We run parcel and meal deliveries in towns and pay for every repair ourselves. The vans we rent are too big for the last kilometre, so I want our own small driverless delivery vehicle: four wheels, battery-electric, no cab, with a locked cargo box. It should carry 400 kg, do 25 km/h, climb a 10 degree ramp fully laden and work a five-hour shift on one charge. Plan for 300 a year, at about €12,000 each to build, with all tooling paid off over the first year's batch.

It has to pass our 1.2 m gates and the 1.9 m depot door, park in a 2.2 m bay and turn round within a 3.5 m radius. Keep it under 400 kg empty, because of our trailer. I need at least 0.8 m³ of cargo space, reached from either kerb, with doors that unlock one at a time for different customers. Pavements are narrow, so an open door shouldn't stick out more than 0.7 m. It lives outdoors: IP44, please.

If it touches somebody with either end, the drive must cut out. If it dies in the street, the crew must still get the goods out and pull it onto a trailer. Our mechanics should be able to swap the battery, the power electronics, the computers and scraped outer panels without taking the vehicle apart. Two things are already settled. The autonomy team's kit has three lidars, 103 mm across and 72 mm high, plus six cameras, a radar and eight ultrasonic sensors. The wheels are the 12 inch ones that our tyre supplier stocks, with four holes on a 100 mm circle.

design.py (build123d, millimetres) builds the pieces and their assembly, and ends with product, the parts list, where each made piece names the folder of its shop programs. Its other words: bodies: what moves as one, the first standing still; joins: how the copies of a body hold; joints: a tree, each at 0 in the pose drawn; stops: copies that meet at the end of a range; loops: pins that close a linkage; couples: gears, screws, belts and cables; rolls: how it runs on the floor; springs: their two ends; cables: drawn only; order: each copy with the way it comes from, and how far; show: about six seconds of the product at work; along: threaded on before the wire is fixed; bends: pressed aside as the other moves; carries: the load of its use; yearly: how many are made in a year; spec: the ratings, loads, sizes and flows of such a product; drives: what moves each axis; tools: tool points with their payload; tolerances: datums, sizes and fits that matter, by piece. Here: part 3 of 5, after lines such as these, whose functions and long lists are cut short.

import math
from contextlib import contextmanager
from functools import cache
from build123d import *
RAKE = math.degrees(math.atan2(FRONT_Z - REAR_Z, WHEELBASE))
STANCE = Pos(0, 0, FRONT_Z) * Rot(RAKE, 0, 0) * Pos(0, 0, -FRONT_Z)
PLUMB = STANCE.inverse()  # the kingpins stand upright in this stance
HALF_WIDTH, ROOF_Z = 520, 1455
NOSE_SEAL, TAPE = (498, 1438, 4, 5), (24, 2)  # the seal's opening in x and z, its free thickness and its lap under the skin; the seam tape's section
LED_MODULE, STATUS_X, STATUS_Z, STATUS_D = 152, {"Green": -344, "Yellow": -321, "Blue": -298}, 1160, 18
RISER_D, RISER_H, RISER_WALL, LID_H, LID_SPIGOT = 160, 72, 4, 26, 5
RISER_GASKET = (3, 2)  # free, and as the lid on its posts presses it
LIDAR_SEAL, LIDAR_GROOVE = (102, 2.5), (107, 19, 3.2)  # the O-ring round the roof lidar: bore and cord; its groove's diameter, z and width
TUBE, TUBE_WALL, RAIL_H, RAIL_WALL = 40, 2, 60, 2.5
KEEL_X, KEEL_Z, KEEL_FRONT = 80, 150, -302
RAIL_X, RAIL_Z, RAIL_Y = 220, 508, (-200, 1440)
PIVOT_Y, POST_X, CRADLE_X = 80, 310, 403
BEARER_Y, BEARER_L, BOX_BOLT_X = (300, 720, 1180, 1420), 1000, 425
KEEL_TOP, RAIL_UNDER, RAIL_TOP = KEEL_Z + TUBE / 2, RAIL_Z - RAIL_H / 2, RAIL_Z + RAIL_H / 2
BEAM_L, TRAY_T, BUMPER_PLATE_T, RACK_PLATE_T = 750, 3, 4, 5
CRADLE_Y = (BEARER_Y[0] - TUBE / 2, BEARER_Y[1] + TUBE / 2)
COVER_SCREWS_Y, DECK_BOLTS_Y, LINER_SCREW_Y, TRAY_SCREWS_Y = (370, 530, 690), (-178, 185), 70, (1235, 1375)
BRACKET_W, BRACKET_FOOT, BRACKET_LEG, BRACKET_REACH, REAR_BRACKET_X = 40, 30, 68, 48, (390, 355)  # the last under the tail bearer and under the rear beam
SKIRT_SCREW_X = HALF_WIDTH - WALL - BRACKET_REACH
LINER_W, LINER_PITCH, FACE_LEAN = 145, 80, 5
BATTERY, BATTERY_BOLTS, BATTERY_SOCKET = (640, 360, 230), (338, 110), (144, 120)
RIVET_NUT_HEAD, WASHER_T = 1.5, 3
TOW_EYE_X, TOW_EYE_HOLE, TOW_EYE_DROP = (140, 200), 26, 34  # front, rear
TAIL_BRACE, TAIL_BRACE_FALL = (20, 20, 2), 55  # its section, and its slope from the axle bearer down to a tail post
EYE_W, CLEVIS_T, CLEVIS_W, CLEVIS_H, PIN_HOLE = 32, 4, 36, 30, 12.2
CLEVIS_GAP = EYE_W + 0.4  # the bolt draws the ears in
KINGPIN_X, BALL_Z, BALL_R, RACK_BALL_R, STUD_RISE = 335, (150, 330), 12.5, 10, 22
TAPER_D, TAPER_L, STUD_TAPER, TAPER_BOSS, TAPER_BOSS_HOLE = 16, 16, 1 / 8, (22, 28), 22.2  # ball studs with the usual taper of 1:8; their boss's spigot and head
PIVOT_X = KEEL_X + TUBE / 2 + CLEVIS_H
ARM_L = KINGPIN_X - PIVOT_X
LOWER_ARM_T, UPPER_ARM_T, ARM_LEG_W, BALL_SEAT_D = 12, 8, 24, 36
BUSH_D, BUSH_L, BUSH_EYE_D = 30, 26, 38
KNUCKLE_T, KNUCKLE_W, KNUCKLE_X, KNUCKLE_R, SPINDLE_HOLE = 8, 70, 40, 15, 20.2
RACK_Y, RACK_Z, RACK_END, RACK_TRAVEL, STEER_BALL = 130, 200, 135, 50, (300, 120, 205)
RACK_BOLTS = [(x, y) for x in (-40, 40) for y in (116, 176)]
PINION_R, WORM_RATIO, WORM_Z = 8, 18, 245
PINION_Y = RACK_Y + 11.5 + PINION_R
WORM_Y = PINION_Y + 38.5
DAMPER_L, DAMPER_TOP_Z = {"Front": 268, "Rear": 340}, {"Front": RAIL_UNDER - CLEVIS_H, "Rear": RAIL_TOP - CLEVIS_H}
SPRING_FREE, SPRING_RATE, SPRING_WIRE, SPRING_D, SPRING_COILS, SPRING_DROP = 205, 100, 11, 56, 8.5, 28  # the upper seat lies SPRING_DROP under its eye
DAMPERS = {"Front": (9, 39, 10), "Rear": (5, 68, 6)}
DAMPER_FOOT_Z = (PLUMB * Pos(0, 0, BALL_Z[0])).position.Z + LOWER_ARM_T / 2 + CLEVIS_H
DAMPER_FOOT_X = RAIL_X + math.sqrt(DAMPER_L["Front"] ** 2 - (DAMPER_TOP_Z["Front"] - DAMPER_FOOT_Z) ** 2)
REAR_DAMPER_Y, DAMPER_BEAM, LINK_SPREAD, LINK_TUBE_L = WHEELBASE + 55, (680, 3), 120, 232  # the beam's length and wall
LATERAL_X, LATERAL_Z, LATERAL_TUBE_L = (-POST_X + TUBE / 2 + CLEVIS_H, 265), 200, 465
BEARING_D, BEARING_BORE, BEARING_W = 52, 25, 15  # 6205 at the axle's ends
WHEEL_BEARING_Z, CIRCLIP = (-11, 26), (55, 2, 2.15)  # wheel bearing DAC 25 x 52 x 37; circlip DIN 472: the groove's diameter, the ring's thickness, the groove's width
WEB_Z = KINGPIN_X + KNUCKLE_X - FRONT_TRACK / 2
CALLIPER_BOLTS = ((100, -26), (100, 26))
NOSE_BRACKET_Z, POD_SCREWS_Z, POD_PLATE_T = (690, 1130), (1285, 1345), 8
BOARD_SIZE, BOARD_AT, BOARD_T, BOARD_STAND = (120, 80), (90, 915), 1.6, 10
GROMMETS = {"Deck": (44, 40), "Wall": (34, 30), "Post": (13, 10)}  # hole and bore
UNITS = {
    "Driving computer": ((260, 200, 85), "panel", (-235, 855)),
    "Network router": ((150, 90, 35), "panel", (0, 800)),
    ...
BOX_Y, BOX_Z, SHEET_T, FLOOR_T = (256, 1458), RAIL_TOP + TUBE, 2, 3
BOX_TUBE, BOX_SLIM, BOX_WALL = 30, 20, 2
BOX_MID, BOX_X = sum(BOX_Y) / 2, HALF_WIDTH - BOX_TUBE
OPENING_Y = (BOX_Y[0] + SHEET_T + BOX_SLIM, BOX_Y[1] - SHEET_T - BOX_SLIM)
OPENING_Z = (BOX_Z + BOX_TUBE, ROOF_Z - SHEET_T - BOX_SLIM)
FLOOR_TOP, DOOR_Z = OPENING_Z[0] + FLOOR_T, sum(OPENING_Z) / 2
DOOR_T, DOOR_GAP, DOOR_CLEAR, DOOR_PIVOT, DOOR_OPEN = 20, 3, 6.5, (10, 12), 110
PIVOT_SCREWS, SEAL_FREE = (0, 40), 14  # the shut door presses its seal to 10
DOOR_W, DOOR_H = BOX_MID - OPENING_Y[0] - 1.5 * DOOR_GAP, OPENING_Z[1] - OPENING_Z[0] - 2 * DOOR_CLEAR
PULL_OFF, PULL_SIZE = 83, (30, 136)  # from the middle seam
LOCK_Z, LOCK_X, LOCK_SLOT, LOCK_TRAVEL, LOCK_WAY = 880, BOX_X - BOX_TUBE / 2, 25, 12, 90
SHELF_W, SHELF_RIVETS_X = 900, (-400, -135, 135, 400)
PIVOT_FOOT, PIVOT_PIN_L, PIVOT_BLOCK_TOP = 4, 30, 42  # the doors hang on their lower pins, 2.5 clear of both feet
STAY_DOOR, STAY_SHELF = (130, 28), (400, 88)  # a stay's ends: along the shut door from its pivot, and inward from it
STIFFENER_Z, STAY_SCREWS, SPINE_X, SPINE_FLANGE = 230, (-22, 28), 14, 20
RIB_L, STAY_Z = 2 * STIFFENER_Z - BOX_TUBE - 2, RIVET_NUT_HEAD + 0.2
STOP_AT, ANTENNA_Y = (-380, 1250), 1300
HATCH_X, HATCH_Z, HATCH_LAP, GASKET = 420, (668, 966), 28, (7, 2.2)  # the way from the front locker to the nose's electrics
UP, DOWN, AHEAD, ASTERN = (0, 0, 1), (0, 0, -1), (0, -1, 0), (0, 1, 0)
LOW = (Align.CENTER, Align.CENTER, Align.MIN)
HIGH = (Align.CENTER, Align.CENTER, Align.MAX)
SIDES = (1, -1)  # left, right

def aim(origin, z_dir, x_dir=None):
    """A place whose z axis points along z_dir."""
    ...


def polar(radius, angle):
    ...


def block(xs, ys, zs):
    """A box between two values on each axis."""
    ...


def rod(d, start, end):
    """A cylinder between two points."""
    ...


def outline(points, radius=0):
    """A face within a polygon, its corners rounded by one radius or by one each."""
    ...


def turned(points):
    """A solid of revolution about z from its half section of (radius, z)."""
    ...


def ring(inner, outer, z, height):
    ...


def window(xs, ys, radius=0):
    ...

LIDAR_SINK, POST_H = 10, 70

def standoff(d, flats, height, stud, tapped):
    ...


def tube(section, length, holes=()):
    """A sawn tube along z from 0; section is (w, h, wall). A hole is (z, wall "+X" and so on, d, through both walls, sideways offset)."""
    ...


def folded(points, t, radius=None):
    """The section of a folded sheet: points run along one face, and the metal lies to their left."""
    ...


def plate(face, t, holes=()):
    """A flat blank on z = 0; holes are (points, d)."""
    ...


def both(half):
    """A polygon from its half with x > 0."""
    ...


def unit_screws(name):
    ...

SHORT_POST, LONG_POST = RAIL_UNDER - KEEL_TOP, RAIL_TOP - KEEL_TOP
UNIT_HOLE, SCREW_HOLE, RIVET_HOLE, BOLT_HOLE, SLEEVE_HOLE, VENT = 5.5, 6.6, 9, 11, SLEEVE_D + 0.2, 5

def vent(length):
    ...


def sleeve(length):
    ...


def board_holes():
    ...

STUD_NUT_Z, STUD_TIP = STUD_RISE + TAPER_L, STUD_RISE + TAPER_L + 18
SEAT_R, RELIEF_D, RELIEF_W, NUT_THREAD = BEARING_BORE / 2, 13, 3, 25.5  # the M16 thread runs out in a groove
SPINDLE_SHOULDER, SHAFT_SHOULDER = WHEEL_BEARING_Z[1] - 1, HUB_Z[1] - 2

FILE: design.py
def make_traction_stator():
    with BuildPart() as stator:
        add(turned([(10.05, 72), (68, 72), (68, 222), (10.05, 222), (10.05, 208), (41, 208), (41, 86), (10.05, 86)]))
        with Locations((0, 0, 147)):
            with PolarLocations(70, 18):
                Box(8, 4, 126)  # cooling ribs
    return stator.part


def make_traction_rotor():
    return turned([(0, 44), (15, 44), (15, 71.9), (10, 71.9), (10, 92), (40, 92), (40, 202), (10, 202), (10, 232), (40, 232), (40, 238), (10, 238), (10, 252), (0, 252)])


def make_parking_brake():
    with BuildPart() as brake:
        add(turned([(10.5, 222), (56, 222), (56, 254), (10.5, 254), (10.5, 238.3), (42, 238.3), (42, 231.7), (10.5, 231.7)]))
        add(rod(10, (0, -50, 246), (0, -100, 246)))  # hand release for towing, reached from below; drawn at rest
        add(rod(18, (0, -100, 246), (0, -120, 246)))
    return brake.part


def make_motor_encoder():
    return turned([(0, 254), (24, 254), (24, 270), (0, 270)])


def make_axle_bearing():
    return turned([(SEAT_R, 0), (BEARING_D / 2, 0), (BEARING_D / 2, BEARING_W - 0.1), (SEAT_R, BEARING_W - 0.1)])


def make_bearing_inner_ring():
    return ring(SEAT_R, 17.5, 0, WHEEL_BEARING_Z[1] - WHEEL_BEARING_Z[0])


def make_bearing_outer_ring():
    return ring(17.55, BEARING_D / 2, 0, WHEEL_BEARING_Z[1] - WHEEL_BEARING_Z[0])


# ================================================================ electrics
def make_battery():
    l, w, h = BATTERY
    with BuildPart() as pack:
        with BuildSketch():
            RectangleRounded(l, w, 12)
        extrude(amount=h)
        Box(2 * BATTERY_BOLTS[0] + 28, 2 * BATTERY_BOLTS[1] + 40, 4, align=LOW)
        with GridLocations(2 * BATTERY_BOLTS[0], 2 * BATTERY_BOLTS[1], 2, 2):
            Cylinder(4.5, 10, mode=Mode.SUBTRACT)
        for s in SIDES:  # handles
            add(block((s * l / 2, s * (l / 2 + 30)), (-60, 60), (h - 50, h - 36)))
            add(block((s * l / 2, s * (l / 2 + 20)), (-48, 48), (h - 50, h - 36)), mode=Mode.SUBTRACT)
        with Locations((*BATTERY_SOCKET, h)):
            Box(70, 36, 18, align=LOW)  # power and signal socket
            with Locations((0, -44)):
                Box(90, 40, 22, align=LOW)  # sealed cover of the main and charge fuses
    return pack.part


def unit_socket(name):
    """The middle of a unit's row of keyed sockets; z points out of them."""
    (_, w, h), side = UNITS[name][0], 1 if name in ("Brake actuator", "Speaker", "Radar", "Charge relay") else -1
    return aim((0, side * (w / 2 + 10), h / 2), (0, side, 0))


def unit_case(name, fins=0):
    """A flanged case on z = 0."""
    l, w, h = UNITS[name][0]
    with BuildPart() as case:
        with BuildSketch():
            RectangleRounded(l + 28, w, 4)
            with Locations(*unit_screws(name)):
                Circle(2.75, mode=Mode.SUBTRACT)
        extrude(amount=3)
        with BuildSketch():
            RectangleRounded(l, w, 4)
        extrude(amount=h)
        if fins:
            with Locations((0, 0, h)):
                with GridLocations(l / (fins + 1), 0, fins, 1):
                    Box(l / fins / 2, w, 20, mode=Mode.SUBTRACT)
        with Locations(unit_socket(name)):
            Box(0.8 * l, min(h / 2, 24), 12, align=HIGH)
    return case.part


def make_driving_computer():
    return unit_case("Driving computer", 14)


def make_vehicle_controller():
    return unit_case("Vehicle controller")


def make_network_router():
    return unit_case("Network router")


def make_safety_relay():
    return unit_case("Safety relay")


def make_brake_actuator():
    l, w, h = UNITS["Brake actuator"][0]
    with BuildPart() as actuator:
        add(unit_case("Brake actuator"))
        add(rod(64, (-40, 0, 48), (-40, -w / 2 - 85, 48)))  # motor
        add(rod(36, (45, 0, 48), (45, -w / 2 - 95, 48)))  # tandem master cylinder
        add(rod(56, (45, -w / 2 - 50, 62), (45, -w / 2 - 50, 130)))  # reservoir
    return actuator.part


def make_voltage_converter():
    return unit_case("Voltage converter", 10)


def make_blade_fuse_box():
    return unit_case("Blade fuse box")


def make_backup_battery():
    return unit_case("Backup battery")


def make_backup_charger():
    return unit_case("Backup charger")


def make_charge_relay():
    return unit_case("Charge relay")


def make_inertial_unit():
    return unit_case("Inertial unit")


def make_speaker():
    with BuildPart() as speaker:
        add(unit_case("Speaker"))
        with Locations((0, 10, UNITS["Speaker"][0][2])):
            Cone(12, 36, 20, align=HIGH, mode=Mode.SUBTRACT)
    return speaker.part


def make_traction_controller():
    return unit_case("Traction controller", 10)


def make_contactor():
    return unit_case("Contactor")


def make_fuse_box():
    return unit_case("Fuse box")


def make_radar():
    return unit_case("Radar")


def make_lock_board():
    return plate(window((-BOARD_SIZE[0] / 2, BOARD_SIZE[0] / 2), (-BOARD_SIZE[1] / 2, BOARD_SIZE[1] / 2), 3), BOARD_T, [(board_holes(), 3.2)])


def make_board_standoff():
    return standoff(3, 5.5, BOARD_STAND, 6, 7)

# ================================================================ cargo box
STOUT, SLIM = (BOX_TUBE, BOX_TUBE, BOX_WALL), (BOX_TUBE, BOX_SLIM, BOX_WALL)
SIDE_L, PIVOT_IN = OPENING_Y[1] - OPENING_Y[0], DOOR_GAP + DOOR_PIVOT[1]
LOCK_BOLTS = ((0, -30), (0, 30))
FLANGE = 25
BOX_BOLTS = [(s * BOX_BOLT_X, BEARER_Y[k]) for s in SIDES for k in (0, 1, 3)]


def box_side_rail(section):
    """+Y faces the door and +X outward; the pivots' screws are reached through the far wall."""
    off = BOX_TUBE / 2 - DOOR_PIVOT[0]
    return tube(section, SIDE_L, [(z, side, d, False, off) for x in PIVOT_SCREWS for z in (PIVOT_IN + x, SIDE_L - PIVOT_IN - x) for side, d in (("+Y", 5.5), ("-Y", 10))])


def make_box_sill():
    return box_side_rail(STOUT)


def make_box_head_rail():
    return box_side_rail(SLIM)


def make_box_corner_post():
    return tube(SLIM, ROOF_Z - SHEET_T - BOX_Z)


def make_floor_beam():
    return tube(STOUT, 2 * BOX_X, [(BOX_X + s * BOX_BOLT_X, "+Y", SLEEVE_HOLE, True) for s in SIDES])


def make_beam_sleeve():
    return sleeve(BOX_TUBE)


def make_roof_bow():
    return tube(SLIM, 2 * BOX_X, vent(2 * BOX_X))


def make_lock_post():
    return tube(STOUT, OPENING_Z[1] - FLOOR_TOP, [(LOCK_Z + z - FLOOR_TOP, "+Y", 5.5, True) for _, z in LOCK_BOLTS] + [(LOCK_Z - FLOOR_TOP + LOCK_WAY, "+Y", GROMMETS["Post"][0], True)])


def channel(length, width, t, flange=FLANGE):
    """A sheet on z = 0 with both ends along y folded up."""
    return Solid.extrude(Plane.YZ.offset(-width / 2) * folded([(-length / 2, flange), (-length / 2, 0), (length / 2, 0), (length / 2, flange)], t), (width, 0, 0))


def make_box_floor():
    with BuildPart() as floor:
        add(channel(BOX_Y[1] - BOX_Y[0] - 2 * SHEET_T, 2 * BOX_X - 1, FLOOR_T, 28))
        with Locations(*((x, y - BOX_MID) for x, y in BOX_BOLTS)):
            Cylinder(BOLT_HOLE / 2, 10, mode=Mode.SUBTRACT)
    return floor.part


def make_box_roof():
    half = (BOX_Y[1] - BOX_Y[0]) / 2
    return plate(window((-HALF_WIDTH, HALF_WIDTH), (-half, half), 3), SHEET_T, [([(0, ANTENNA_Y - BOX_MID)], 14.5)])


SHELF_RIVETS = [(x, DOOR_Z - 15) for x in SHELF_RIVETS_X]
BOX_CABLE_WAY = (-400, 1380)


def end_wall_face():
    return window((-HALF_WIDTH + 1, HALF_WIDTH - 1), (BOX_Z, ROOF_Z - SHEET_T), 2)


def hatch_outline(grow):
    return window((-HATCH_X - grow, HATCH_X + grow), (HATCH_Z[0] - grow, HATCH_Z[1] + grow), 30 + grow)


HATCH_SCREWS = [(x, z) for x in (-360, -120, 120, 360) for z in (HATCH_Z[0] - HATCH_LAP / 2, HATCH_Z[1] + HATCH_LAP / 2)] + [(s * (HATCH_X + HATCH_LAP / 2), sum(HATCH_Z) / 2) for s in SIDES]
DRIVER_WAYS, PLUG_D = [(s * SKIRT_SCREW_X, z) for s in SIDES for z in NOSE_BRACKET_Z], 20  # to the nose's rear screws


def make_bulkhead():
    holes = [(SHELF_RIVETS, 4.2), ([BOX_CABLE_WAY], GROMMETS["Wall"][0]), (HATCH_SCREWS, RIVET_HOLE), (DRIVER_WAYS, PLUG_D)]
    return plate(end_wall_face() - hatch_outline(0), SHEET_T, holes)


def make_service_hatch():
    return plate(hatch_outline(HATCH_LAP), SHEET_T, [(HATCH_SCREWS, SCREW_HOLE)])


def make_hatch_gasket():  # the rivet nuts' heads stop its squeeze
    return plate(hatch_outline(GASKET[0]) - hatch_outline(0), GASKET[1])


def make_blanking_plug():
    r = PLUG_D / 2
    return turned([(0, 1.5), (r + 1.5, 1.5), (r + 2, 0), (r, 0), (r, -2.5), (r - 0.5, -3), (r - 2, -3), (r - 2, 0), (0, 0)])


def make_rear_wall():
    return plate(end_wall_face(), SHEET_T, [(SHELF_RIVETS, 4.2), ([STOP_AT], 22.3)])


def make_divider():
    height = OPENING_Z[1] - FLOOR_TOP
    with BuildPart() as divider:
        add(channel(height, 2 * (BOX_X - BOX_TUBE - 2), SHEET_T, 16))
        with Locations(*((x, z - FLOOR_TOP - height / 2) for x, z in SHELF_RIVETS)):
            Cylinder(2.05, 10, mode=Mode.SUBTRACT)
        with Locations((-BOX_CABLE_WAY[0], BOX_CABLE_WAY[1] - FLOOR_TOP - height / 2)):
            Cylinder(GROMMETS["Wall"][0] / 2, 10, mode=Mode.SUBTRACT)
    return divider.part


SHELF_L = BOX_MID - BOX_Y[0] - 1.5 * SHEET_T


def make_shelf():
    with BuildPart() as shelf:
        add(channel(SHELF_L, SHELF_W, SHEET_T))
        extrude(Plane.XZ * folded([(-SHELF_W / 2 - 4, FLANGE), (-SHELF_W / 2 - 4, 0), (SHELF_W / 2 + 4, 0), (SHELF_W / 2 + 4, FLANGE)], SHEET_T), amount=SHELF_L / 2 - 7, both=True)
        for x in SHELF_RIVETS_X:
            add(rod(4.1, (x, -SHELF_L, 15), (x, SHELF_L, 15)), mode=Mode.SUBTRACT)
        with Locations(*((s * (HALF_WIDTH - DOOR_PIVOT[0] - STAY_SHELF[1]), SHELF_L / 2 - BOX_SLIM - PIVOT_IN - STAY_SHELF[0]) for s in SIDES)):
            Cylinder(RIVET_HOLE / 2, 10, mode=Mode.SUBTRACT)  # for the doors' stays
    return shelf.part


SPINE_H = DOOR_Z - SHEET_T - FLOOR_TOP


def make_spine_panel():
    """Two of these part the rear lockers lengthwise and brace the box against braking; the corners clear the flanges of floor, divider and shelf."""
    with BuildPart() as panel:
        add(channel(SPINE_H, SHELF_L - 44, SHEET_T, SPINE_FLANGE))
        add(channel(SHELF_L, SPINE_H - 68, SHEET_T, SPINE_FLANGE).rotate(Axis.Z, 90))
    return panel.part


PULL_X = DOOR_W + DOOR_GAP / 2 - PULL_OFF


def make_cargo_door():
    """A folded tray with its skin on z = 0 and its hinge edge at x = 0; one piece serves all four places."""
    half, relief = DOOR_H / 2, 2 * SHEET_T + 0.5
    with BuildPart() as door:
        extrude(Plane.XZ * folded([(0, DOOR_T), (0, 0), (DOOR_W, 0), (DOOR_W, DOOR_T)], SHEET_T), amount=half - relief, both=True)
        with Locations((DOOR_W / 2, 0)):
            add(channel(DOOR_H, DOOR_W - 2 * relief, SHEET_T, DOOR_T))
        with BuildSketch():
            with Locations((PULL_X, 0)):
                RectangleRounded(PULL_SIZE[0] - 5.5, PULL_SIZE[1] - 5.5, 3)
        extrude(amount=SHEET_T, mode=Mode.SUBTRACT)
        with BuildSketch(Plane.XZ):
            with Locations((DOOR_PIVOT[1], DOOR_T)):
                SlotCenterToCenter(2 * (DOOR_T - DOOR_PIVOT[0]), 8.5, rotation=90)  # the pivots slide in
        extrude(amount=half, both=True, mode=Mode.SUBTRACT)
    return door.part


def make_door_stiffener():
    return tube((BOX_TUBE, 15, 1.5), DOOR_W - 12)


def make_door_rib():  # leads the stay's pull to both stiffeners
    return tube(SLIM, RIB_L, [(RIB_L / 2 + STAY_Z + z, "+Y", RIVET_HOLE, False) for z in STAY_SCREWS])


def stay_length(angle):
    return (Vector(STAY_DOOR).rotate(Axis.Z, -angle) - Vector(STAY_SHELF)).length


STAY_L, STAY_STROKE, STAY_HEAD = stay_length(0), stay_length(DOOR_OPEN) - stay_length(0), (16, 28)
STAY_STAND = STAY_DOOR[1] + DOOR_PIVOT[0] - SHEET_T - BOX_SLIM - RIVET_NUT_HEAD


def make_stay_channel():
    """From its eye on the shelf along +x; the slide's head ends its stroke on the buffer in its mouth."""
    mouth = STAY_HEAD[1] + STAY_STROKE
    with BuildPart() as stay:
        extrude(window((-9, mouth + 30), (-9, 9), (8, 0, 0, 8)), amount=6)
        add(block((STAY_HEAD[0] - 4, mouth), (-7, 7), (1.4, 4.6)), mode=Mode.SUBTRACT)
        add(block((mouth, mouth + 30), (-5.05, 5.05), (1.45, 4.55)), mode=Mode.SUBTRACT)
        Cylinder(4.55, 20, mode=Mode.SUBTRACT)
    return stay.part


def make_stay_slide():
    with BuildPart() as slide:
        add(block(STAY_HEAD, (-6.9, 6.9), (1.5, 4.5)))
        add(block((STAY_HEAD[1], STAY_L), (-5, 5), (1.5, 4.5)))
        with Locations((STAY_L, 0, 3)):
            Cylinder(7, 3)
            Cylinder(3.05, 3, mode=Mode.SUBTRACT)
    return slide.part


def make_stay_bush():
    return turned([(3.1, -0.2), (4.5, -0.2), (4.5, 6.2), (7, 6.2), (7, 7.2), (3.1, 7.2)])


def make_stay_foot():
    """A fork about its pin on z; its plate faces the door, toward -y."""
    with BuildPart() as foot:
        add(block((-10, 10), (-STAY_STAND, 4 - STAY_STAND), (STAY_SCREWS[0] - 10, STAY_SCREWS[1] + 10)))
        for z in (-1.6, 4.6):
            extrude(Plane.XY.offset(z) * window((-7, 7), (-STAY_STAND, 7), (0, 0, 6, 6)), amount=3)
        Cylinder(3, 6, align=LOW)
        for z in STAY_SCREWS:
            add(rod(SCREW_HOLE, (0, -STAY_STAND, z), (0, 0, z)), mode=Mode.SUBTRACT)
    return foot.part


def make_door_pull():
    with BuildPart() as pull:
        with BuildSketch():
            RectangleRounded(*PULL_SIZE, 5)
        extrude(amount=1.2)
        with BuildSketch():
            RectangleRounded(PULL_SIZE[0] - 6, PULL_SIZE[1] - 6, 3)
        extrude(amount=-17)
        with BuildSketch(Plane.XY.offset(-15.5)):
            RectangleRounded(PULL_SIZE[0] - 9, PULL_SIZE[1] - 9, 2)
        extrude(amount=20, mode=Mode.SUBTRACT)
    return pull.part


def make_pivot_pin():
    """Its foot lies on the rail with two screws."""
    with BuildPart() as pin:
        add(block((-10, PIVOT_SCREWS[1] + 10), (-8, 8), (0, PIVOT_FOOT)))
        Cylinder(4, PIVOT_PIN_L, align=LOW)
        with Locations(*((x, 0) for x in PIVOT_SCREWS)):
            Cylinder(2.5, PIVOT_FOOT + 2, align=LOW, mode=Mode.SUBTRACT)
    return pin.part


PIVOT_BORE_TOP = PIVOT_PIN_L + DOOR_CLEAR - PIVOT_FOOT

def make_pivot_block():
    with BuildPart() as socket:
        add(block((-8, 70), (-8, 8), (DOOR_CLEAR + SHEET_T, PIVOT_BLOCK_TOP)))
        chamfer(socket.edges().group_by(Axis.Z)[0] + socket.edges().filter_by(Axis.Z), 2.2)
        Cylinder(4.05, PIVOT_BORE_TOP, align=LOW, mode=Mode.SUBTRACT)
        Cylinder(3, PIVOT_BLOCK_TOP, align=LOW, mode=Mode.SUBTRACT)
    return socket.part


def make_height_screw():
    """Bears on the lower pin's end, and sets the door's height."""
    with BuildPart() as grub:
        add(turned([(0, 0), (2, 0), (3, 1), (3, 12), (0, 12)]))
        with BuildSketch(Plane.XY.offset(12)):
            RegularPolygon(1.5, 6, major_radius=False)
        extrude(amount=-3.5, mode=Mode.SUBTRACT)
    return grub.part


def make_door_seal():
    """A frame of bulb seal with a middle bar, about the middle of the opening."""
    w, h = SIDE_L / 2, (OPENING_Z[1] - OPENING_Z[0]) / 2
    with BuildPart() as seal:
        with BuildSketch():
            add(window((-w, w), (-h, h)))
            for s in SIDES:
                add(window((s * 12, s * (w - 7)), (12 - h, h - 12), 5), mode=Mode.SUBTRACT)
        extrude(amount=SEAL_FREE)
    return seal.part


def make_door_lock():
    """Stands on the lock post, with its slot open toward +x."""
    with BuildPart() as lock:
        add(block((-15, 15), (-40, 40), (0, 3)))
        add(block((-15, 15), (-20, 20), (0, 75)))
        add(block((-12, 15), (-15, 15), (LOCK_SLOT - 5, LOCK_SLOT + 5)), mode=Mode.SUBTRACT)
        add(block((-4.05, 8.05), (-4.05, 4.05), (LOCK_SLOT, 50 + LOCK_TRAVEL)), mode=Mode.SUBTRACT)
        with BuildSketch():
            with Locations(*LOCK_BOLTS):
                SlotOverall(8.5, 5.5)  # sets the seal's squeeze
        extrude(amount=3, mode=Mode.SUBTRACT)
    return lock.part


def make_lock_bolt():
    """A sprung rectangular bolt. The striker lifts it by its ramp of 35 degrees, and its flat back drops into the striker's window."""
    tip = LOCK_SLOT - 5
    with BuildPart() as bolt:
        extrude(Plane.XZ * outline([(-4, tip), (-3.5, tip), (8, tip + 8), (8, 50), (-4, 50)]), amount=4, both=True)
    return bolt.part


def make_door_striker():
    reach = HALF_WIDTH - SHEET_T - LOCK_X
    with BuildPart() as striker:
        extrude(Plane.XZ * folded([(40, 0), (0, 0), (0, -reach - 10)], SHEET_T), amount=40, both=True)
        tongue = outline(both([(40, 1), (40, -14), (12, -14), (12, -reach - 10)]), (0, 4, 4, 4, 4, 4, 4, 0))
        extrude(Plane.YZ * tongue, amount=50, both=True, mode=Mode.INTERSECT)
        with BuildSketch(Plane.YZ):
            with Locations((0, 2.8 - reach)):
                RectangleRounded(15, 14, 1)
        extrude(amount=3, both=True, mode=Mode.SUBTRACT)
    return striker.part


# ================================================================ standard fasteners
HEXAGON = {5: (8, 3.5, 4.7, 6.2), 6: (10, 4, 5.2, 7), 8: (13, 5.3, 6.8, 9.2), 10: (16, 6.4, 8.4, 11.4), 12: (18, 7.5, 10.8, 14.4)}  # across flats; head, nut, lock nut heights


def fastener(standard):  # threads are drawn plain, and every round head with a hexagon socket
    """A screw, nut or rivet from its name in the standard."""
    family, size = standard.split()
    d, length = (*map(float, size.lstrip("M").split("x")), 0)[:2]
    with BuildPart() as part:
        if family in ("ISO4017", "ISO4032", "ISO4035", "ISO7040"):
            flats, head, nut, lock = HEXAGON[d]
            with BuildSketch():
                RegularPolygon(flats / 2, 6, major_radius=False)
            extrude(amount={"ISO4017": head, "ISO4035": d / 2}.get(family, nut))
            if family == "ISO7040":
                with Locations((0, 0, nut)):
                    Cone(0.47 * flats, 0.4 * flats, lock - nut, align=LOW)
        elif family == "ISO4762":
            Cylinder(0.75 * d + 0.5, d, align=LOW)
        else:
            r, h = {"ISO7380": (0.875 * d if d > 5 else 0.95 * d, 0.55 * d), "TAPPING": (0.95 * d, 0.83 * d), "RIVET": (3.5, 2.4)}[family]
            dome = turned([(0, 0), (r, 0), (r, 0.15 * h), (0.8 * r, 0.6 * h), (0.4 * r, h), (0, h)])
            add([dome, dome.mirror(Plane.XY.offset(-length / 2))] if family == "RIVET" else dome)
        if family in ("ISO4762", "ISO7380", "TAPPING"):
            with BuildSketch(Plane.XY.offset(0.45 * d if family == "ISO4762" else 0.2 * d)):
                RegularPolygon(0.32 * d, 6, major_radius=False)
            extrude(amount=d, mode=Mode.SUBTRACT)
        if length:
            Cylinder(d / 2, length, align=HIGH)
        else:
            Cylinder(d / 2, 50, mode=Mode.SUBTRACT)
    return part.part


def flange_nut(d, flats, height, flange):
    with BuildPart() as nut:
        with BuildSketch():
            RegularPolygon(flats / 2, 6, major_radius=False)
        extrude(amount=height)
        add(turned([(0, 0), (flange / 2, 0), (flange / 2, 0.15 * d), (flats / 2 - 0.5, 0.3 * d), (0, 0.3 * d)]))
        Cylinder(d / 2, 50, mode=Mode.SUBTRACT)
    return nut.part


def make_hub_nut():
    return flange_nut(16, 24, 16, 34.5)


def make_wheel_nut():
    return flange_nut(12, 18, 12, 26)


def make_panel_washer():
    return turned([(3.2, 0), (8.5, 0), (8.5, WASHER_T), (3.2, WASHER_T)])


def grommet(hole, bore):
    return turned([(bore / 2 + 0.5, 1.5), (hole / 2 + 2, 1.5), (hole / 2 + 2, 0), (hole / 2, 0), (hole / 2, -4), (hole / 2 - 0.5, -5), (bore / 2, -5), (bore / 2, 1)])


def make_deck_grommet():
    return grommet(*GROMMETS["Deck"])


def make_wall_grommet():
    return grommet(*GROMMETS["Wall"])


def make_post_grommet():
    return grommet(*GROMMETS["Post"])


def make_rivet_nut():
    return turned([(3.6, RIVET_NUT_HEAD), (6.5, RIVET_NUT_HEAD), (6.5, 0), (4.45, 0), (4.45, -13.6), (4.05, -14), (3, -14), (3, -7.5), (3.6, -7.5)])


# ================================================================ parts list
PIECES = {}


def made(material, finish, *names):
    for name in names:
        PIECES[name] = {"folder": name.lower().replace(" ", "_"), "material": material, "finish": finish}


def bought(name, sold_as, material=None, finish=None, grams=None, **more):
    PIECES[name] = {key: value for key, value in dict(bought=sold_as, material=material, finish=finish, grams=grams, **more).items() if value}


def thread(d, start, end, male=False):
    return {"male": male, "d": d, "pitch": {3: 0.5, 4: 0.7, 5: 0.8, 6: 1, 8: 1.25, 12: 1.75, 16: 2}.get(d, 1.5), "from": list(start), "to": list(end)}


WHITE, BLACK, STEEL, SHEET = "#f0f0ee paint", "#1b1c1e paint", "mild steel S235", "aluminium 5052-H32"
made("ABS", WHITE, "Cowl", "Left nose side", "Right nose side", "Charging flap", "Service flap", "Left fender", "Right fender", "Fascia", "Left skirt", "Right skirt",
     "Rear fascia", "Left sill blade", "Right sill blade", "Front arch trim", "Rear arch trim")
made("ABS", BLACK, "Bumper", "Bumper band")
made("ABS", "#141416 plastic", "Face carrier", "Charge pocket", "Service pocket")
made("ASA", "#0e0e10 plastic", "Outer pod shell", "Inner pod shell", "Badge")
made("PC-ABS", "#141416 plastic", "Headlamp housing")
made("PC", "#0a0d18 plastic", "Lower face panel")
made("PC", "#0a0d18 clear plastic", "Upper face panel")  # one smoked pane; display and status lamps shine through it
made("acrylic", "#ffffff plastic", "Light guide")
made("PA12", BLACK, "Plate post", "Left display mount", "Right display mount")
made("ABS", "#77736f paint", "Left corner lamp", "Right corner lamp")
made("PC", "#6b3c2c plastic", "Left corner lens", "Right corner lens")
made(STEEL, BLACK, "Keel rail", "Main rail", "Rail tie", "Short post", "Long post", "Outrigger", "Cradle tie", "Cradle side", "Bearer", "Axle bearer", "Tail bearer",
     "Front beam", "Rear beam", "Battery tray", "Power tray", "Rack plate", "Bumper plate", "Clevis", "Damper beam", "Hanger brace",
     "Trailing link", "Lateral rod", "Rail sleeve", "Bearer sleeve")
made(STEEL, "#55595e paint", "Nose deck", "Equipment panel", "Front upright", "Rear upright", "Panel upright", "Nose beam", "Nose rail", "Mast beam", "Mast", "Mast plate", "Pod plate")
made("structural steel S355", BLACK, "Knuckle", "Steering arm", "Calliper bracket", "Spindle", "Lower wishbone plate", "Upper wishbone plate", "Wishbone eye", "Taper boss", "Tow eye")
made("steel C45", "zinc steel", "Front hub", "Rear hub")
made("aluminium 6063-T6", WHITE, "Box sill", "Box head rail", "Box corner post", "Floor beam", "Beam sleeve", "Roof bow", "Lock post", "Door stiffener", "Door rib")
made(SHEET, WHITE, "Box floor", "Box roof", "Service hatch", "Bulkhead", "Rear wall", "Cargo door", "Number plate")
made(SHEET, "aluminium", "Divider", "Shelf", "Spine panel", "Cover stop", "Panel bracket", "Fender bracket", "Face bracket", "Hinge bracket")
made(SHEET, "#35373a paint", "Left side cover", "Right side cover", "Wheel liner")
made("stainless steel 304", "stainless steel", "Door striker")
made("aluminium 6061-T6", BLACK, "Lidar riser", "Riser lid")
made("aluminium 1050-H14", WHITE, "Lidar cap")
made("aluminium 6063-T6", "aluminium", "Flap arm")
made("FR4", "green", "Lock board", "Headlamp board")
made(STEEL, BLACK, "Tail brace")

PANEL_SCREW, SKIRT_SCREW = "Panel screw, thread lock", "Skirt screw, thread lock"
STANDARD = {"Pivot bolt": "ISO4017 M12x60", "Pivot nut": "ISO7040 M12", "Jam nut": "ISO4035 M12", "Wheel stud, thread lock": "ISO4017 M12x35",
            "Body bolt": "ISO4017 M10x90", "Deck bolt": "ISO4017 M10x80", "Body nut": "ISO7040 M10", "Battery bolt": "ISO4017 M8x20", "Battery nut": "ISO7040 M8",
            "Calliper bolt, thread lock": "ISO4017 M8x20", "Rack bolt, thread lock": "ISO4017 M8x16", PANEL_SCREW: "ISO7380 M6x20", SKIRT_SCREW: "ISO7380 M6x25",
            "Bumper screw": "ISO7380 M6x20", "Bumper nut": "ISO7040 M6", "Unit screw": "ISO4762 M5x14", "Lock screw": "ISO4762 M5x45", "Lock nut": "ISO7040 M5",
            "Pivot screw, thread lock": "ISO4762 M5x6", "Riser screw, thread lock": "ISO4762 M5x35", "Lidar screw, thread lock": "ISO7380 M6x12",
            "Roof lidar screw, thread lock": "ISO4762 M6x25", "Cap screw, thread lock": "ISO7380 M4x8", "Board screw, thread lock": "ISO7380 M3x6",
            "Plastics screw": "TAPPING 4.2x13", "Pod screw": "TAPPING 4.2x19", "Lamp screw": "TAPPING 2.9x9.5", "Shelf rivet": "RIVET 4x4", "Long rivet": "RIVET 4x6"}
for name, standard in STANDARD.items():
    bought(name, standard)
PIECES["Cap screw, thread lock"]["finish"] = "stainless steel"
bought("Flap pin", "ISO2338 4x90")
LATCH = "magnetic push latch 12 x 50, drill-in, 20 mm travel, with strike"
bought("Latch barrel", LATCH, "POM", "grey plastic", 4.7)
bought("Latch plunger", LATCH, "POM", "white plastic", 2.9)
bought("Latch strike", LATCH, "zinc steel", "zinc steel", 2.6)
WHEEL_BEARING = "sealed double-row angular-contact wheel bearing DAC25520037-2RS, 25 x 52 x 37, C 29 kN, C0 22 kN"
bought("Bearing inner ring", WHEEL_BEARING, "bearing steel", "steel", 120)
bought("Bearing outer ring", WHEEL_BEARING, "bearing steel", "steel", 200)
bought("Hub circlip", "internal circlip DIN 472 52 x 2", "spring steel", "blackened steel", 8, flexible=True)
bought("Hub key", "parallel key DIN6885 A 8 x 7 x 36, steel C45", "steel C45", "steel", 15)
bought("Hub nut", "all-metal flange lock nut DIN 6927 M16, class 10", "zinc steel", "zinc steel", 46, threads=[thread(16, (0, 0, 0), (0, 0, 16))])
bought("Wheel nut", "serrated flange nut M12, class 8, zinc plated, DIN 6923", "zinc steel", "zinc steel", 22, threads=[thread(12, (0, 0, 0), (0, 0, 12))])
bought("Blanking plug", f"push-in blanking grommet, EPDM, hole {PLUG_D}", "rubber", "black rubber", 1)
bought("Tube plug", f"ribbed insert for square tube {TUBE} x {TUBE} x {TUBE_WALL}, black LDPE", "LDPE", "black plastic", 11)
bought("Hatch gasket", "EPDM sponge tape 7 x 2.2, self-adhesive, laid as a frame", "foam", "black rubber", 6)
bought("Riser gasket", f"closed-cell EPDM sponge tape {RISER_WALL} x {RISER_GASKET[0]}, self-adhesive, laid as a ring", "foam", "black rubber", 1)
bought("Lidar seal", f"ORING {LIDAR_SEAL[0]}x{LIDAR_SEAL[1]}", "rubber EPDM", "black rubber")
bought("Panel washer", "heavy washer DIN 7349 M6, 17 x 3", "zinc steel", "zinc steel", 4.6)
bought("Rivet nut", "blind rivet nut M6, flat head, sheet 0.5-3, steel", "zinc steel", "zinc steel", 4.3, threads=[thread(6, (0, 0, -7.5), (0, 0, -14))])
for name, (hole, bore) in GROMMETS.items():
    bought(f"{name} grommet", f"push-in cable grommet, EPDM, hole {hole}, bore {bore}", "rubber", "black rubber", max(1, hole // 11))
bought("Board standoff", "hexagon standoff M3 x 10, male-female", "brass", "nickel", 2, threads=[thread(3, (0, 0, 0), (0, 0, -6), True), thread(3, (0, 0, BOARD_STAND), (0, 0, BOARD_STAND - 7))])
bought("Cap post", "hexagon standoff M4 x 70, male-female", "aluminium", "black paint", 7, threads=[thread(4, (0, 0, 0), (0, 0, -8), True), thread(4, (0, 0, POST_H), (0, 0, POST_H - 10))])
bought("Riser post", "hexagon standoff M5 x 70, male-female", "zinc steel", "zinc steel", 30, threads=[thread(5, (0, 0, 0), (0, 0, -8), True), thread(5, (0, 0, POST_H), (0, 0, POST_H - 12))])

ROD_END = f"sealed rod end M12, male, heat-treated, bore 12, with inner sleeve {EYE_W} wide, 19 kN"
bought("Rod end", ROD_END, "zinc steel", "zinc steel", 60, threads=[thread(12, (0, 0, -21), (0, 0, -54), True)])
bought("Rod end ball", ROD_END, "bearing steel", "chrome", 35)
BUSH = f"bonded rubber suspension bush 12 x {BUSH_D} x {BUSH_L}/{EYE_W}, steel shell and sleeve, 10 kN radial"
bought("Wishbone bush", BUSH, "steel", "blackened steel", 38)
bought("Bush sleeve", BUSH, "zinc steel", "zinc steel", 35)
BALL_JOINT = f"press-in suspension ball joint, ball 25, seat {BALL_SEAT_D}, 42CrMo4 stud {TAPER_D} with taper 1:8 and M12, with boot"
STUD_THREAD = [thread(12, (0, 0, STUD_NUT_Z - 3), (0, 0, STUD_TIP), True)]
bought("Ball joint", BALL_JOINT, "steel", "blackened steel", 170)
bought("Ball stud", BALL_JOINT, "alloy steel 42CrMo4", "zinc steel", 115, threads=STUD_THREAD)
for end, (droop, bump, _) in DAMPERS.items():
    DAMPER = f"coil-over damper, {DAMPER_L[end] + droop} between eyes, stroke {droop + bump}, spring {SPRING_RATE} N/mm, free length {SPRING_FREE}, with end buffers" + " and built-in travel sensor" * (end == "Rear")
    bought(f"{end} damper", DAMPER, "steel", "black paint", 750)
    bought(f"{end} damper rod", DAMPER, "steel", "chrome", 330)
    bought(f"{end} spring", DAMPER, "spring steel", "#b3261e paint", 1100)
    bought(f"{end} damper ball", DAMPER, "bearing steel", "chrome", 35)
RACK = "electric steering rack set, 48 V 250 W motor, worm reducer 18:1, absolute angle encoder, travel 100, hexagon 10 for winding by hand, with tie rods"
bought("Steering housing", RACK, "aluminium", "aluminium", 1400, threads=[thread(8, (*p, KEEL_TOP), (*p, KEEL_TOP + 13)) for p in RACK_BOLTS])
bought("Steering rack", RACK, "steel", "steel", 900)
bought("Steering pinion", RACK, "steel", "steel", 420)
bought("Steering stator", RACK, "steel", "black paint", 2000)
bought("Steering rotor", RACK, "steel", "steel", 900)
bought("Steering angle sensor", RACK, "PA6", "black plastic", 60)
bought("Rack bellows", RACK, "rubber", "black rubber", 40)
bought("Tie rod", RACK, "steel", "blackened steel", 330)
bought("Tie rod stud", RACK, "alloy steel 42CrMo4", "zinc steel", 115, threads=STUD_THREAD)
AXLE = "drive axle with differential and two-stage gearbox 11.56:1, 48 V 3 kW motor with encoder, spring parking brake 40 N m with latching hand release"
bought("Axle housing", AXLE, "steel", "black paint", 13500)
bought("Differential", AXLE, "steel", "steel", 3600)
bought("Countershaft", AXLE, "steel", "steel", 1300)
bought("Half shaft", AXLE, "alloy steel 42CrMo4", "steel", 1900, threads=[thread(16, (0, 0, SHAFT_SHOULDER + RELIEF_W), (0, 0, SHAFT_SHOULDER + NUT_THREAD), True)])
bought("Axle bearing", AXLE, "bearing steel", "steel", 130)
bought("Traction stator", AXLE, "steel", "aluminium", 9000)
bought("Traction rotor", AXLE, "steel", "steel", 4600)
bought("Parking brake", AXLE, "steel", "blackened steel", 1900)
bought("Motor encoder", AXLE, "PA6", "black plastic", 60)
bought("Brake disc", "brake disc 180 x 4, four holes on 100", "stainless steel 420", "stainless steel", 640)
bought("Calliper", "hydraulic brake calliper with pads, for a 180 x 4 disc", "aluminium", "black paint", 650, threads=[thread(8, (*p, WEB_Z), (*p, WEB_Z + 15)) for p in CALLIPER_BOLTS])
WHEEL = "steel wheel 12 x 3.5, four holes on 100, with tubeless tyre 120/50-12, 300 kg"
bought("Wheel rim", WHEEL, "steel", "#101012 paint", 3700)
bought("Tyre", WHEEL, "rubber", "black rubber", 2800)
bought("Wheel cover", "wheel trim 12 inch, swirl spokes, with spring ring", "ABS", "#c9cbce paint", 190)
LIDAR = "16-channel lidar scanner 103 x 72, 12 V 9 W, with motor and encoder"
bought("Lidar base", LIDAR, "aluminium", "#202226 paint", 450, threads=[thread(6, (0, 0, 0), (0, 0, 12))])
bought("Lidar window", LIDAR, "PC", "#15406e plastic", 40)
bought("Lidar rotor", LIDAR, "aluminium", "green", 340)
LOCK = "locker slam latch with sprung bevelled bolt, 12 V 1 A gear motor, state switch and lever for a release cable"
bought("Door lock", LOCK, "zinc steel", "zinc steel", 170)
bought("Lock bolt", LOCK, "steel", "chrome", 19)
PIVOT = "concealed door pivot hinge with quick-release pin, height set by a self-locking screw, 2.5 each way"
bought("Pivot pin", PIVOT, "stainless steel 304", "stainless steel", 40, threads=[thread(5, (x, 0, 0), (x, 0, depth)) for x, depth in zip(PIVOT_SCREWS, (PIVOT_FOOT + 2, PIVOT_FOOT))])
bought("Pivot block", PIVOT, "aluminium", "aluminium", 100, threads=[thread(6, (0, 0, PIVOT_BLOCK_TOP), (0, 0, PIVOT_BORE_TOP))])
bought("Height screw", PIVOT, "stainless steel 304", "stainless steel", 2, threads=[thread(6, (0, 0, 12), (0, 0, 0), True)])
STAY = f"telescopic door stay, {STAY_L:.0f} between eyes, stroke {STAY_STROKE:.0f}, with rubber end buffer, 1.5 kN"
for name, grams in (("Stay channel", 130), ("Stay slide", 65), ("Stay bush", 3), ("Stay foot", 55)):
    bought(name, STAY, "stainless steel 304", "stainless steel", grams)
bought("Nose seal", "closed-cell EPDM sponge edge seal 20 x 9, self-adhesive", "foam", "grey rubber", 60)
for name in ("Left", "Right"):
    bought(f"{name} seam tape", f"EPDM sealing tape {TAPE[0]} x {TAPE[1]}, butyl-backed, cut to length, {name.lower()}", "rubber", "grey rubber", 25)
    bought(f"{name} pod sealant", f"bead of MS-polymer body sealant, {name.lower()}", "rubber", "black rubber", 4)
bought("Cable entry", "membrane cable entry strip, EPDM, IP65, pierced for each lead", "rubber", "black rubber", 60)
bought("Socket cap", "push-on sealing cap 46, EPDM", "rubber", "black rubber", 12)
bought("Door seal", "EPDM sponge bulb seal on a stiff carrier, 15 N/m, vulcanised frame", "foam", "black rubber", 280)  # drawn as a plain bar
bought("Door pull", "flush door pull 30 x 136", "PA6", "black plastic", 14)
bought("Front touch strip", "safety edge, EPDM, 8k2 monitored, front", "rubber", "#2a2a2b rubber", 650)
bought("Rear touch strip", "safety edge, EPDM, 8k2 monitored, on its aluminium rail, rear", "rubber", "#2a2a2b rubber", 600)
bought("Ultrasonic sensor", "ultrasonic range sensor 12 V in an oval rubber bezel", "rubber", "#17181a plastic", 35)
bought("Tail lamp", "LED tail and stop lamp with reflex reflector, three-wire, 12 V 1 W and 3 W, in a rubber bezel", "rubber", "#b01818 plastic", 70)
bought("Rear indicator", "LED direction indicator, amber, 12 V 2 W, in a rubber bezel", "rubber", "#ff7a1a plastic", 40)
bought("Call button", "ring-lit touch button 12 V, IP65, in a self-adhesive bezel", "PC", "#e6e6e4 plastic", 30)
for colour, tint in zip(STATUS_X, ("#3f9a55", "#d6c94a", "#4a78c8")):
    bought(f"{colour} status lamp", f"LED status lamp {STATUS_D}, {colour.lower()}, 12 V 0.3 W", "PC", f"{tint} plastic", 6)
bought("Marker lamp", "LED marker lamp, amber, 12 V 1 W", "PC", "#ff7a1a plastic", 15)
bought("Indicator LED", "LED indicator module, amber, 12 V 1 W", "PC", "#ff7a1a plastic", 5)
bought("Camera", "sealed bullet camera 1080p, 12 V 1 W", "aluminium", "#0c0c0e paint", 22)
bought("Display", "LED text display 456 x 152, three modules in a tray, 12 V 30 W", "aluminium", "#dfe6ff plastic", 1500)
bought("Antenna", "roof antenna, GNSS and 5G, with a coaxial lead for each", "ABS", "black plastic", 110)
for name, nut, d, sold_as, finish, grams in (
        ("Emergency stop button", "Stop button nut", 22, "emergency stop button 22 mm, 40 mm head, twist release, 2 NC", "red plastic", 60),
        ("Charge socket", "Charge socket nut", 44, "touch-proof charging socket 60 V 40 A, two power and two pilot contacts", "black plastic", 90),
        ("Isolator", "Isolator nut", 24, "two-pole key-operated main switch 60 V 40 A", "red plastic", 110),
        ("Release lock", "Release lock nut", 24, "key-operated emergency release for four Bowden cables", "black plastic", 120)):
    bought(name, sold_as, "PA6", finish, grams, threads=[thread(d, (0, 0, 0), (0, 0, -20), True)])
    bought(nut, f"panel nut M{d} x 1.5", "PA6", "black plastic", d // 5, threads=[thread(d, (0, 0, 0), (0, 0, 7))])
bought("Battery", "LiFePO4 battery pack 51.2 V 105 Ah with BMS protection and thermistor, IP67, 200 A main fuse and 40 A charge fuse at its terminals", "steel", "#26282b paint", 52000)
for name, (sold_as, finish, grams) in {
        "Driving computer": ("driving computer 12 V 90 W, finned case", "black paint", 4200),
        "Vehicle controller": ("vehicle control unit 12 V 5 W, CAN", "aluminium", 600),
        "Network router": ("Ethernet switch with 5G modem 12 V 10 W", "grey paint", 500),
        "Safety relay": ("two-channel safety relay 12 V with edge monitor and a second output that drops 6 s later", "yellow plastic", 220),
        "Brake actuator": ("electric tandem master cylinder 12 V 200 W with reservoir, level switch and pressure sensor", "aluminium", 3800),
        "Voltage converter": ("DC-DC converter 48 V to 12 V 50 A, with 60 A output fuse", "aluminium", 1300),
        "Backup charger": ("DC UPS module 12 V 60 A: 13.7 V 1.5 A float charger and ideal-diode changeover", "aluminium", 220),
        "Charge relay": ("sealed two-pole charge relay 60 V 50 A, normally open, 12 V coil", "black plastic", 180),
        "Backup battery": ("lead-acid backup battery 12 V 7 Ah in its holder, with 40 A fuse", "black plastic", 2400),
        "Blade fuse box": ("blade fuse box 12 V, six ways with negative bus, fuses 3 to 25 A", "black plastic", 160),
        "Inertial unit": ("inertial unit with GNSS receiver 12 V 2 W", "#c0281e paint", 110),
        "Speaker": ("speaker with amplifier 12 V 10 W", "black plastic", 420),
        "Traction controller": ("motor controller 48 V 250 A peak, CAN, IP67 with sealed plugs", "aluminium", 2100),
        "Contactor": ("sealed main contactor 48 V 200 A with precharge, 12 V coil, IP67", "black plastic", 450),
        "Fuse box": ("sealed fuse and relay box, IP67, with fuses 150 A, 20 A and 20 A, and a 60 V 20 A steering relay with precharge, 12 V coil", "black plastic", 230),
        "Radar": ("77 GHz radar sensor 12 V 4 W", "black plastic", 260)}.items():
    bought(name, sold_as, "PA6" if "plastic" in finish else "aluminium", finish, grams)


# ================================================================ putting it together
# Each call below places a copy, gives it to a body, and notes its step of the order and its joins.
PLACES, BODIES, JOINS, JOINTS, LOOPS, STOPS, SPRINGS, COUPLES, DRIVES, STEPS = {}, {"frame": []}, [], [], [], [], [], [], [], [[]]
HERE, SOCKETS = Location(), {}


def at(*point):
    """A point of the body's frame, as the vehicle stands."""
    return [round(v, 3) for v in (STANCE * Pos(*point)).position]


def way(direction):
    return [round(v, 6) for v in (Rot(RAKE, 0, 0) * Pos(direction)).position]


def axis_of(place):
    return Plane(place).z_dir


def copy(piece, place=HERE, body="frame", **joins):
    PLACES.setdefault(piece, []).append(STANCE * place)
    name = f"{piece}-{len(PLACES[piece])}"
    BODIES.setdefault(body, []).append(name)
    JOINS.extend([name, other, kind] for kind, others in joins.items() for other in ([others] if isinstance(others, str) else others))
    return name


def step(names, side, travel=60):
    """side: the direction that it comes from, or a list of moves out of its place."""
    STEPS[-1].append({"put": names, "path": [way(move) for move in side]} if isinstance(side, list) else {"put": names, "from": way(side), "travel": travel})


def put(piece, place, side, travel=60, body="frame", **joins):
    name = copy(piece, place, body, **joins)
    step([name], side, travel)
    return name


def screw(piece, place, body="frame", via=(), length=50, **joins):
    """A screw, nut or plug that comes in along its own axis; via: further moves out of a narrow place."""
    travel = 5 + (float(STANDARD[piece].partition("x")[2] or 20) if piece in STANDARD else length)
    return put(piece, place, [axis_of(place) * travel, *via] if via else axis_of(place), travel, body, **joins)


@contextmanager
def group(name, side, travel=200, **more):
    STEPS.append([])
    yield
    steps = STEPS.pop()
    STEPS[-1].append({"group": name, "steps": steps})
    step([f"@{name}"], side, travel)
    STEPS[-1][-1].update(more)


def joint(name, kind, on, point, axis, moves=None, **more):
    JOINTS.append({"name": name, "type": kind, "on": on, "moves": moves or name, "at": at(*point), "axis": way(axis), **more})


def loop(first, second, point):
    LOOPS.append({"between": [first, second], "type": "ball", "at": at(*point), "axis": way(UP)})


def geared(follower, driver, ratio, between):
    COUPLES.append({"follows": follower, "drive": driver, "ratio": ratio, "between": between, "unit": True})


def pivot_bolt(place, body="frame"):
    """Bolt and nut through a clevis whose pivot is this place; the head lies toward its +y."""
    out = CLEVIS_GAP / 2 + CLEVIS_T
    screw("Pivot bolt", place * aim((0, out, 0), ASTERN), body)
    screw("Pivot nut", place * aim((0, -out, 0), AHEAD), body)


def rivet_nut(place, host, body="frame"):
    screw("Rivet nut", place, body, crimp=host)
    return place * Pos(0, 0, RIVET_NUT_HEAD)


def bracket_screw(seat, piece=PANEL_SCREW, via=()):
    """A heavy washer and a screw over a bracket's slot."""
    screw("Panel washer", seat * Pos(0, 0, SHEET_T), via=via, length=20)
    screw(piece, seat * Pos(0, 0, SHEET_T + WASHER_T), via=via)


def mount_units(host, place):
    for name, (_, on, spot) in UNITS.items():
        if on == host:
            put(name, place * Pos(*spot), axis_of(place), 30)
            SOCKETS[name] = place * Pos(*spot) * unit_socket(name)
            for point in unit_screws(name):
                screw("Unit screw", place * Pos(*spot) * Pos(*point, 3))
                screw("Lock nut", place * Pos(*spot) * aim((*point, -TRAY_T), DOWN))


def hand(side):
    return "left" if side > 0 else "right"


# ---------------------------------------------------------------- 1. the chassis, MIG-welded in a jig
def lengthwise(x, y, z, top=UP):
    return aim((x, y, z), ASTERN, Vector(top).cross(Vector(ASTERN)))


def crosswise(x, y, z):
    return aim((x, y, z), (1, 0, 0), ASTERN)


def clevis_place(pivot, out, bolt):
    return aim(pivot, out, Vector(bolt).cross(Vector(out)))


def ball_centre(s, upper):
    return (PLUMB * Pos(s * KINGPIN_X, 0, BALL_Z[upper])).position


def wishbone_pivots(s, upper):
    ball = ball_centre(s, upper)
    return [clevis_place((s * PIVOT_X, ball.Y + t * PIVOT_Y, ball.Z), (s, 0, 0), (0, t, 0)) for t in SIDES]


LINK_FRONT_Y = CRADLE_Y[1] + CLEVIS_H
tie = put("Cradle tie", crosswise(TUBE / 2 - CRADLE_X, BEARER_Y[1], KEEL_Z), UP)
keels = {s: put("Keel rail", lengthwise(s * KEEL_X, KEEL_FRONT, KEEL_Z), UP, weld=tie) for s in SIDES}
outriggers = {s: put("Outrigger", crosswise(KEEL_X + TUBE / 2 if s > 0 else TUBE / 2 - CRADLE_X, BEARER_Y[0], KEEL_Z), UP, weld=keels[s]) for s in SIDES}
cradle = {s: put("Cradle side", lengthwise(s * CRADLE_X, CRADLE_Y[0], KEEL_Z, (s, 0, 0)), UP, weld=[tie, outriggers[s]]) for s in SIDES}
put("Rack plate", Pos(0, 0, KEEL_TOP - RACK_PLATE_T), UP, weld=keels.values())
put("Battery tray", Pos(0, 0, KEEL_TOP), UP, weld=[*keels.values(), *cradle.values()])
front_beam = put("Front beam", crosswise(-BEAM_L / 2, KEEL_FRONT + TUBE / 2, KEEL_TOP + TUBE / 2), UP, weld=keels.values())
put("Bumper plate", Pos(0, 0, KEEL_TOP + TUBE), UP, weld=front_beam)
posts = {(s, t): put("Short post", Pos(s * KEEL_X, t * PIVOT_Y, KEEL_TOP), UP, weld=keels[s]) for s in SIDES for t in SIDES}
pillars = {(s, k): put("Long post", Pos(s * POST_X, BEARER_Y[k], KEEL_TOP), UP, weld=tie if k else outriggers[s]) for s in SIDES for k in (0, 1)}
for s in SIDES:
    for upper in (False, True):
        for t, place in zip(SIDES, wishbone_pivots(s, upper)):
            put("Clevis", place * Pos(0, 0, -CLEVIS_H), (s, 0, 0), weld=posts[s, t] if upper else keels[s])
    for z, host in ((KEEL_Z, tie), (KEEL_Z + LINK_SPREAD, pillars[s, 1])):
        put("Clevis", clevis_place((s * POST_X, CRADLE_Y[1], z), ASTERN, (s, 0, 0)), ASTERN, weld=host)
ties = [put("Rail tie", crosswise(TUBE / 2 - RAIL_X, t * PIVOT_Y, RAIL_Z), UP, weld=[posts[s, t] for s in SIDES]) for t in SIDES]
rails = {s: put("Main rail", lengthwise(s * RAIL_X, RAIL_Y[0], RAIL_Z), UP, weld=ties) for s in SIDES}
put("Rail tie", crosswise(TUBE / 2 - RAIL_X, 950, RAIL_Z), UP, weld=rails.values())
damper_beam = put("Damper beam", crosswise(-DAMPER_BEAM[0] / 2, REAR_DAMPER_Y, RAIL_TOP + TUBE / 2), UP, weld=rails.values())
bearers = [put(piece, crosswise(-BEARER_L / 2, y, RAIL_TOP + TUBE / 2), UP, weld=[*rails.values(), *(pillars[s, k] for s in SIDES if k < 2)])
           for k, (piece, y) in enumerate(zip(("Bearer", "Bearer", "Axle bearer", "Tail bearer"), BEARER_Y))]
for x, y in BOX_BOLTS:
    put("Bearer sleeve", Pos(x, y, RAIL_TOP), UP, weld=bearers[BEARER_Y.index(y)])
for s in SIDES:
    for y in DECK_BOLTS_Y:
        put("Rail sleeve", Pos(s * RAIL_X, y, RAIL_UNDER), UP, 80, weld=rails[s])
    put("Clevis", clevis_place((s * RAIL_X, 0, RAIL_UNDER), DOWN, ASTERN), DOWN, weld=rails[s])
    put("Clevis", clevis_place((s * POST_X, REAR_DAMPER_Y, RAIL_TOP), DOWN, (s, 0, 0)), DOWN, weld=damper_beam)
hanger = put("Long post", Pos(-POST_X, BEARER_Y[2], KEEL_TOP), DOWN, weld=bearers[2])
put("Clevis", clevis_place((LATERAL_X[0] - CLEVIS_H, BEARER_Y[2], LATERAL_Z), (1, 0, 0), ASTERN), (1, 0, 0), weld=hanger)
put("Hanger brace", aim((0, BEARER_Y[2] + KNUCKLE_T / 2, 0), AHEAD), ASTERN, weld=[hanger, rails[1]])
REAR_BEAM_TOP = RAIL_TOP - SHORT_POST
tail_posts = [put("Short post", Pos(s * POST_X, BEARER_Y[3], REAR_BEAM_TOP), DOWN, weld=bearers[3]) for s in SIDES]
rear_beam = put("Rear beam", crosswise(-BEAM_L / 2, BEARER_Y[3], REAR_BEAM_TOP - TUBE / 2), DOWN, weld=tail_posts)
for s, post in zip(SIDES, tail_posts):
    head = aim((s * POST_X, BEARER_Y[2] + TUBE / 2, RAIL_TOP + TUBE / 2), (0, *polar(1, -TAIL_BRACE_FALL)), (-1, 0, 0))
    put("Tail brace", head, (s, 0, 0), 250, weld=[bearers[2], post])
for x, y, z, host in ((TOW_EYE_X[0], KEEL_FRONT + TUBE / 2, KEEL_TOP, front_beam), (TOW_EYE_X[1], BEARER_Y[3], REAR_BEAM_TOP - TUBE, rear_beam)):
    for s in SIDES:  # for towing and lashing
        put("Tow eye", aim((s * x - KNUCKLE_T / 2, y, z), (1, 0, 0), AHEAD), DOWN, weld=host)
skirt_seats = {s: [rivet_nut(aim((s * SKIRT_SCREW_X, y, RAIL_TOP), DOWN), host) for y, host in zip(BEARER_Y[:3], bearers)] for s in SIDES}
liner_seats = {s: rivet_nut(aim((s * (SKIRT_SCREW_X - LINER_PITCH), BEARER_Y[2], RAIL_TOP), DOWN), bearers[2]) for s in SIDES}
cover_seats = {s: [rivet_nut(aim((s * (CRADLE_X + TUBE / 2), y, KEEL_Z), (s, 0, 0)), cradle[s]) for y in COVER_SCREWS_Y] for s in SIDES}
tray_seats = [rivet_nut(aim((s * RAIL_X, y, RAIL_UNDER), DOWN), rails[s]) for s in SIDES for y in TRAY_SCREWS_Y]
tail_seats = [rivet_nut(aim((s * x, BEARER_Y[3], z), DOWN), host) for s in SIDES for x, z, host in zip(REAR_BRACKET_X, (RAIL_TOP, REAR_BEAM_TOP - TUBE), (bearers[3], rear_beam))]
for s in SIDES:
    screw("Tube plug", aim((s * BEAM_L / 2, BEARER_Y[3], REAR_BEAM_TOP - TUBE / 2), (s, 0, 0)), length=20, press=rear_beam)
    for y, out in zip(CRADLE_Y, (AHEAD, ASTERN)):
        screw("Tube plug", aim((s * CRADLE_X, y, KEEL_Z), out), length=20, press=cradle[s])


# ---------------------------------------------------------------- 2. steering and front suspension
def steer_ball(s):
    return PLUMB * Pos(s * STEER_BALL[0], *STEER_BALL[1:])


def tie_rod_place(s):
    along = (Vector(s * RACK_END, RACK_Y, RACK_Z) - steer_ball(s).position).normalized()
    return aim(steer_ball(s).position, along.cross(Vector(UP).cross(along)), along)


worm_place = aim((0, WORM_Y, WORM_Z), (1, 0, 0))
step([copy("Steering housing"), copy("Steering rack", Pos(0, RACK_Y, RACK_Z), "rack"), copy("Steering pinion", Pos(0, PINION_Y), "steering pinion"),
      copy("Steering angle sensor", Pos(0, PINION_Y, WORM_Z + 16)), copy("Steering stator", worm_place), copy("Steering rotor", worm_place, "steering rotor"),
      *(copy("Rack bellows", aim((0, RACK_Y, RACK_Z), (s, 0, 0))) for s in SIDES), *(copy("Tie rod", tie_rod_place(s), f"{hand(s)} tie rod") for s in SIDES),
      *(copy("Tie rod stud", steer_ball(s), f"{hand(s)} knuckle") for s in SIDES)], [(0, 0, 15), (0, 25, 0), (900, 0, 0)])
for point in RACK_BOLTS:
    screw("Rack bolt, thread lock", aim((*point, KEEL_TOP - RACK_PLATE_T), DOWN))
PINION_TURN = 180 / (math.pi * PINION_R)  # degrees for each mm of the rack
joint("steering", "slide", "frame", (0, RACK_Y, RACK_Z), (1, 0, 0), "rack", range=[-RACK_TRAVEL, RACK_TRAVEL])
joint("steering pinion", "hinge", "frame", (0, PINION_Y, WORM_Z), UP)
joint("steering rotor", "hinge", "frame", (0, WORM_Y, WORM_Z), (1, 0, 0))
geared("steering pinion", "steering", PINION_TURN, ["Steering pinion-1", "Steering rack-1"])
geared("steering rotor", "steering pinion", WORM_RATIO, ["Steering rotor-1", "Steering pinion-1"])
DRIVES.append({"joint": "steering", "by": ["Steering stator-1", "Steering rotor-1"], "rated": 1500, "peak": 3000, "speed": 60})


def rod_end(place, mouth, body, held_by):
    """Screws a rod end with its jam nut into a tube whose mouth lies that far down its stud."""
    with group(f"rod end {len(PLACES.get('Rod end', ())) + 1}", axis_of(place), 40):
        step([copy("Rod end", place, body), copy("Rod end ball", place, held_by)], UP)
        put("Jam nut", place * Pos(0, 0, -mouth), -axis_of(place), 40, body)


def wishbone(s, upper):
    """The eyes are welded to the plate on one jig bar, and bored in line afterwards."""
    ball, body, up = ball_centre(s, upper), f"{hand(s)} {'upper' if upper else 'lower'} wishbone", Vector(DOWN if upper else UP)
    place, seats = aim((s * PIVOT_X, ball.Y, ball.Z), up, (s, 0, 0)), [pivot * aim((0, 0, 0), ASTERN) for pivot in wishbone_pivots(s, upper)]
    with group(body, axis_of(PLUMB)):
        carrier = put(f"{'Upper' if upper else 'Lower'} wishbone plate", place * Pos(0, 0, -LOWER_ARM_T / 2), UP, body=body)
        eyes = [put("Wishbone eye", seat * Pos(0, 0, -BUSH_L / 2), (-s, 0, 0), body=body, weld=carrier) for seat in seats]
        if not upper:
            put("Clevis", clevis_place((s * DAMPER_FOOT_X, 0, DAMPER_FOOT_Z - CLEVIS_H), UP, ASTERN), UP, body=body, weld=carrier)
        stud = PLUMB * aim((s * KINGPIN_X, 0, BALL_Z[upper]), up)
        step([copy("Ball joint", place * Pos(ARM_L, 0, 0), body, press=carrier), copy("Ball stud", stud, f"{hand(s)} knuckle")], -up, 80)
        for seat, host in zip(seats, eyes):
            step([copy("Wishbone bush", seat, body, press=host), copy("Bush sleeve", seat)], axis_of(seat))
    joint(body, "hinge", "frame", place.position, (0, -s, 0))
    return body
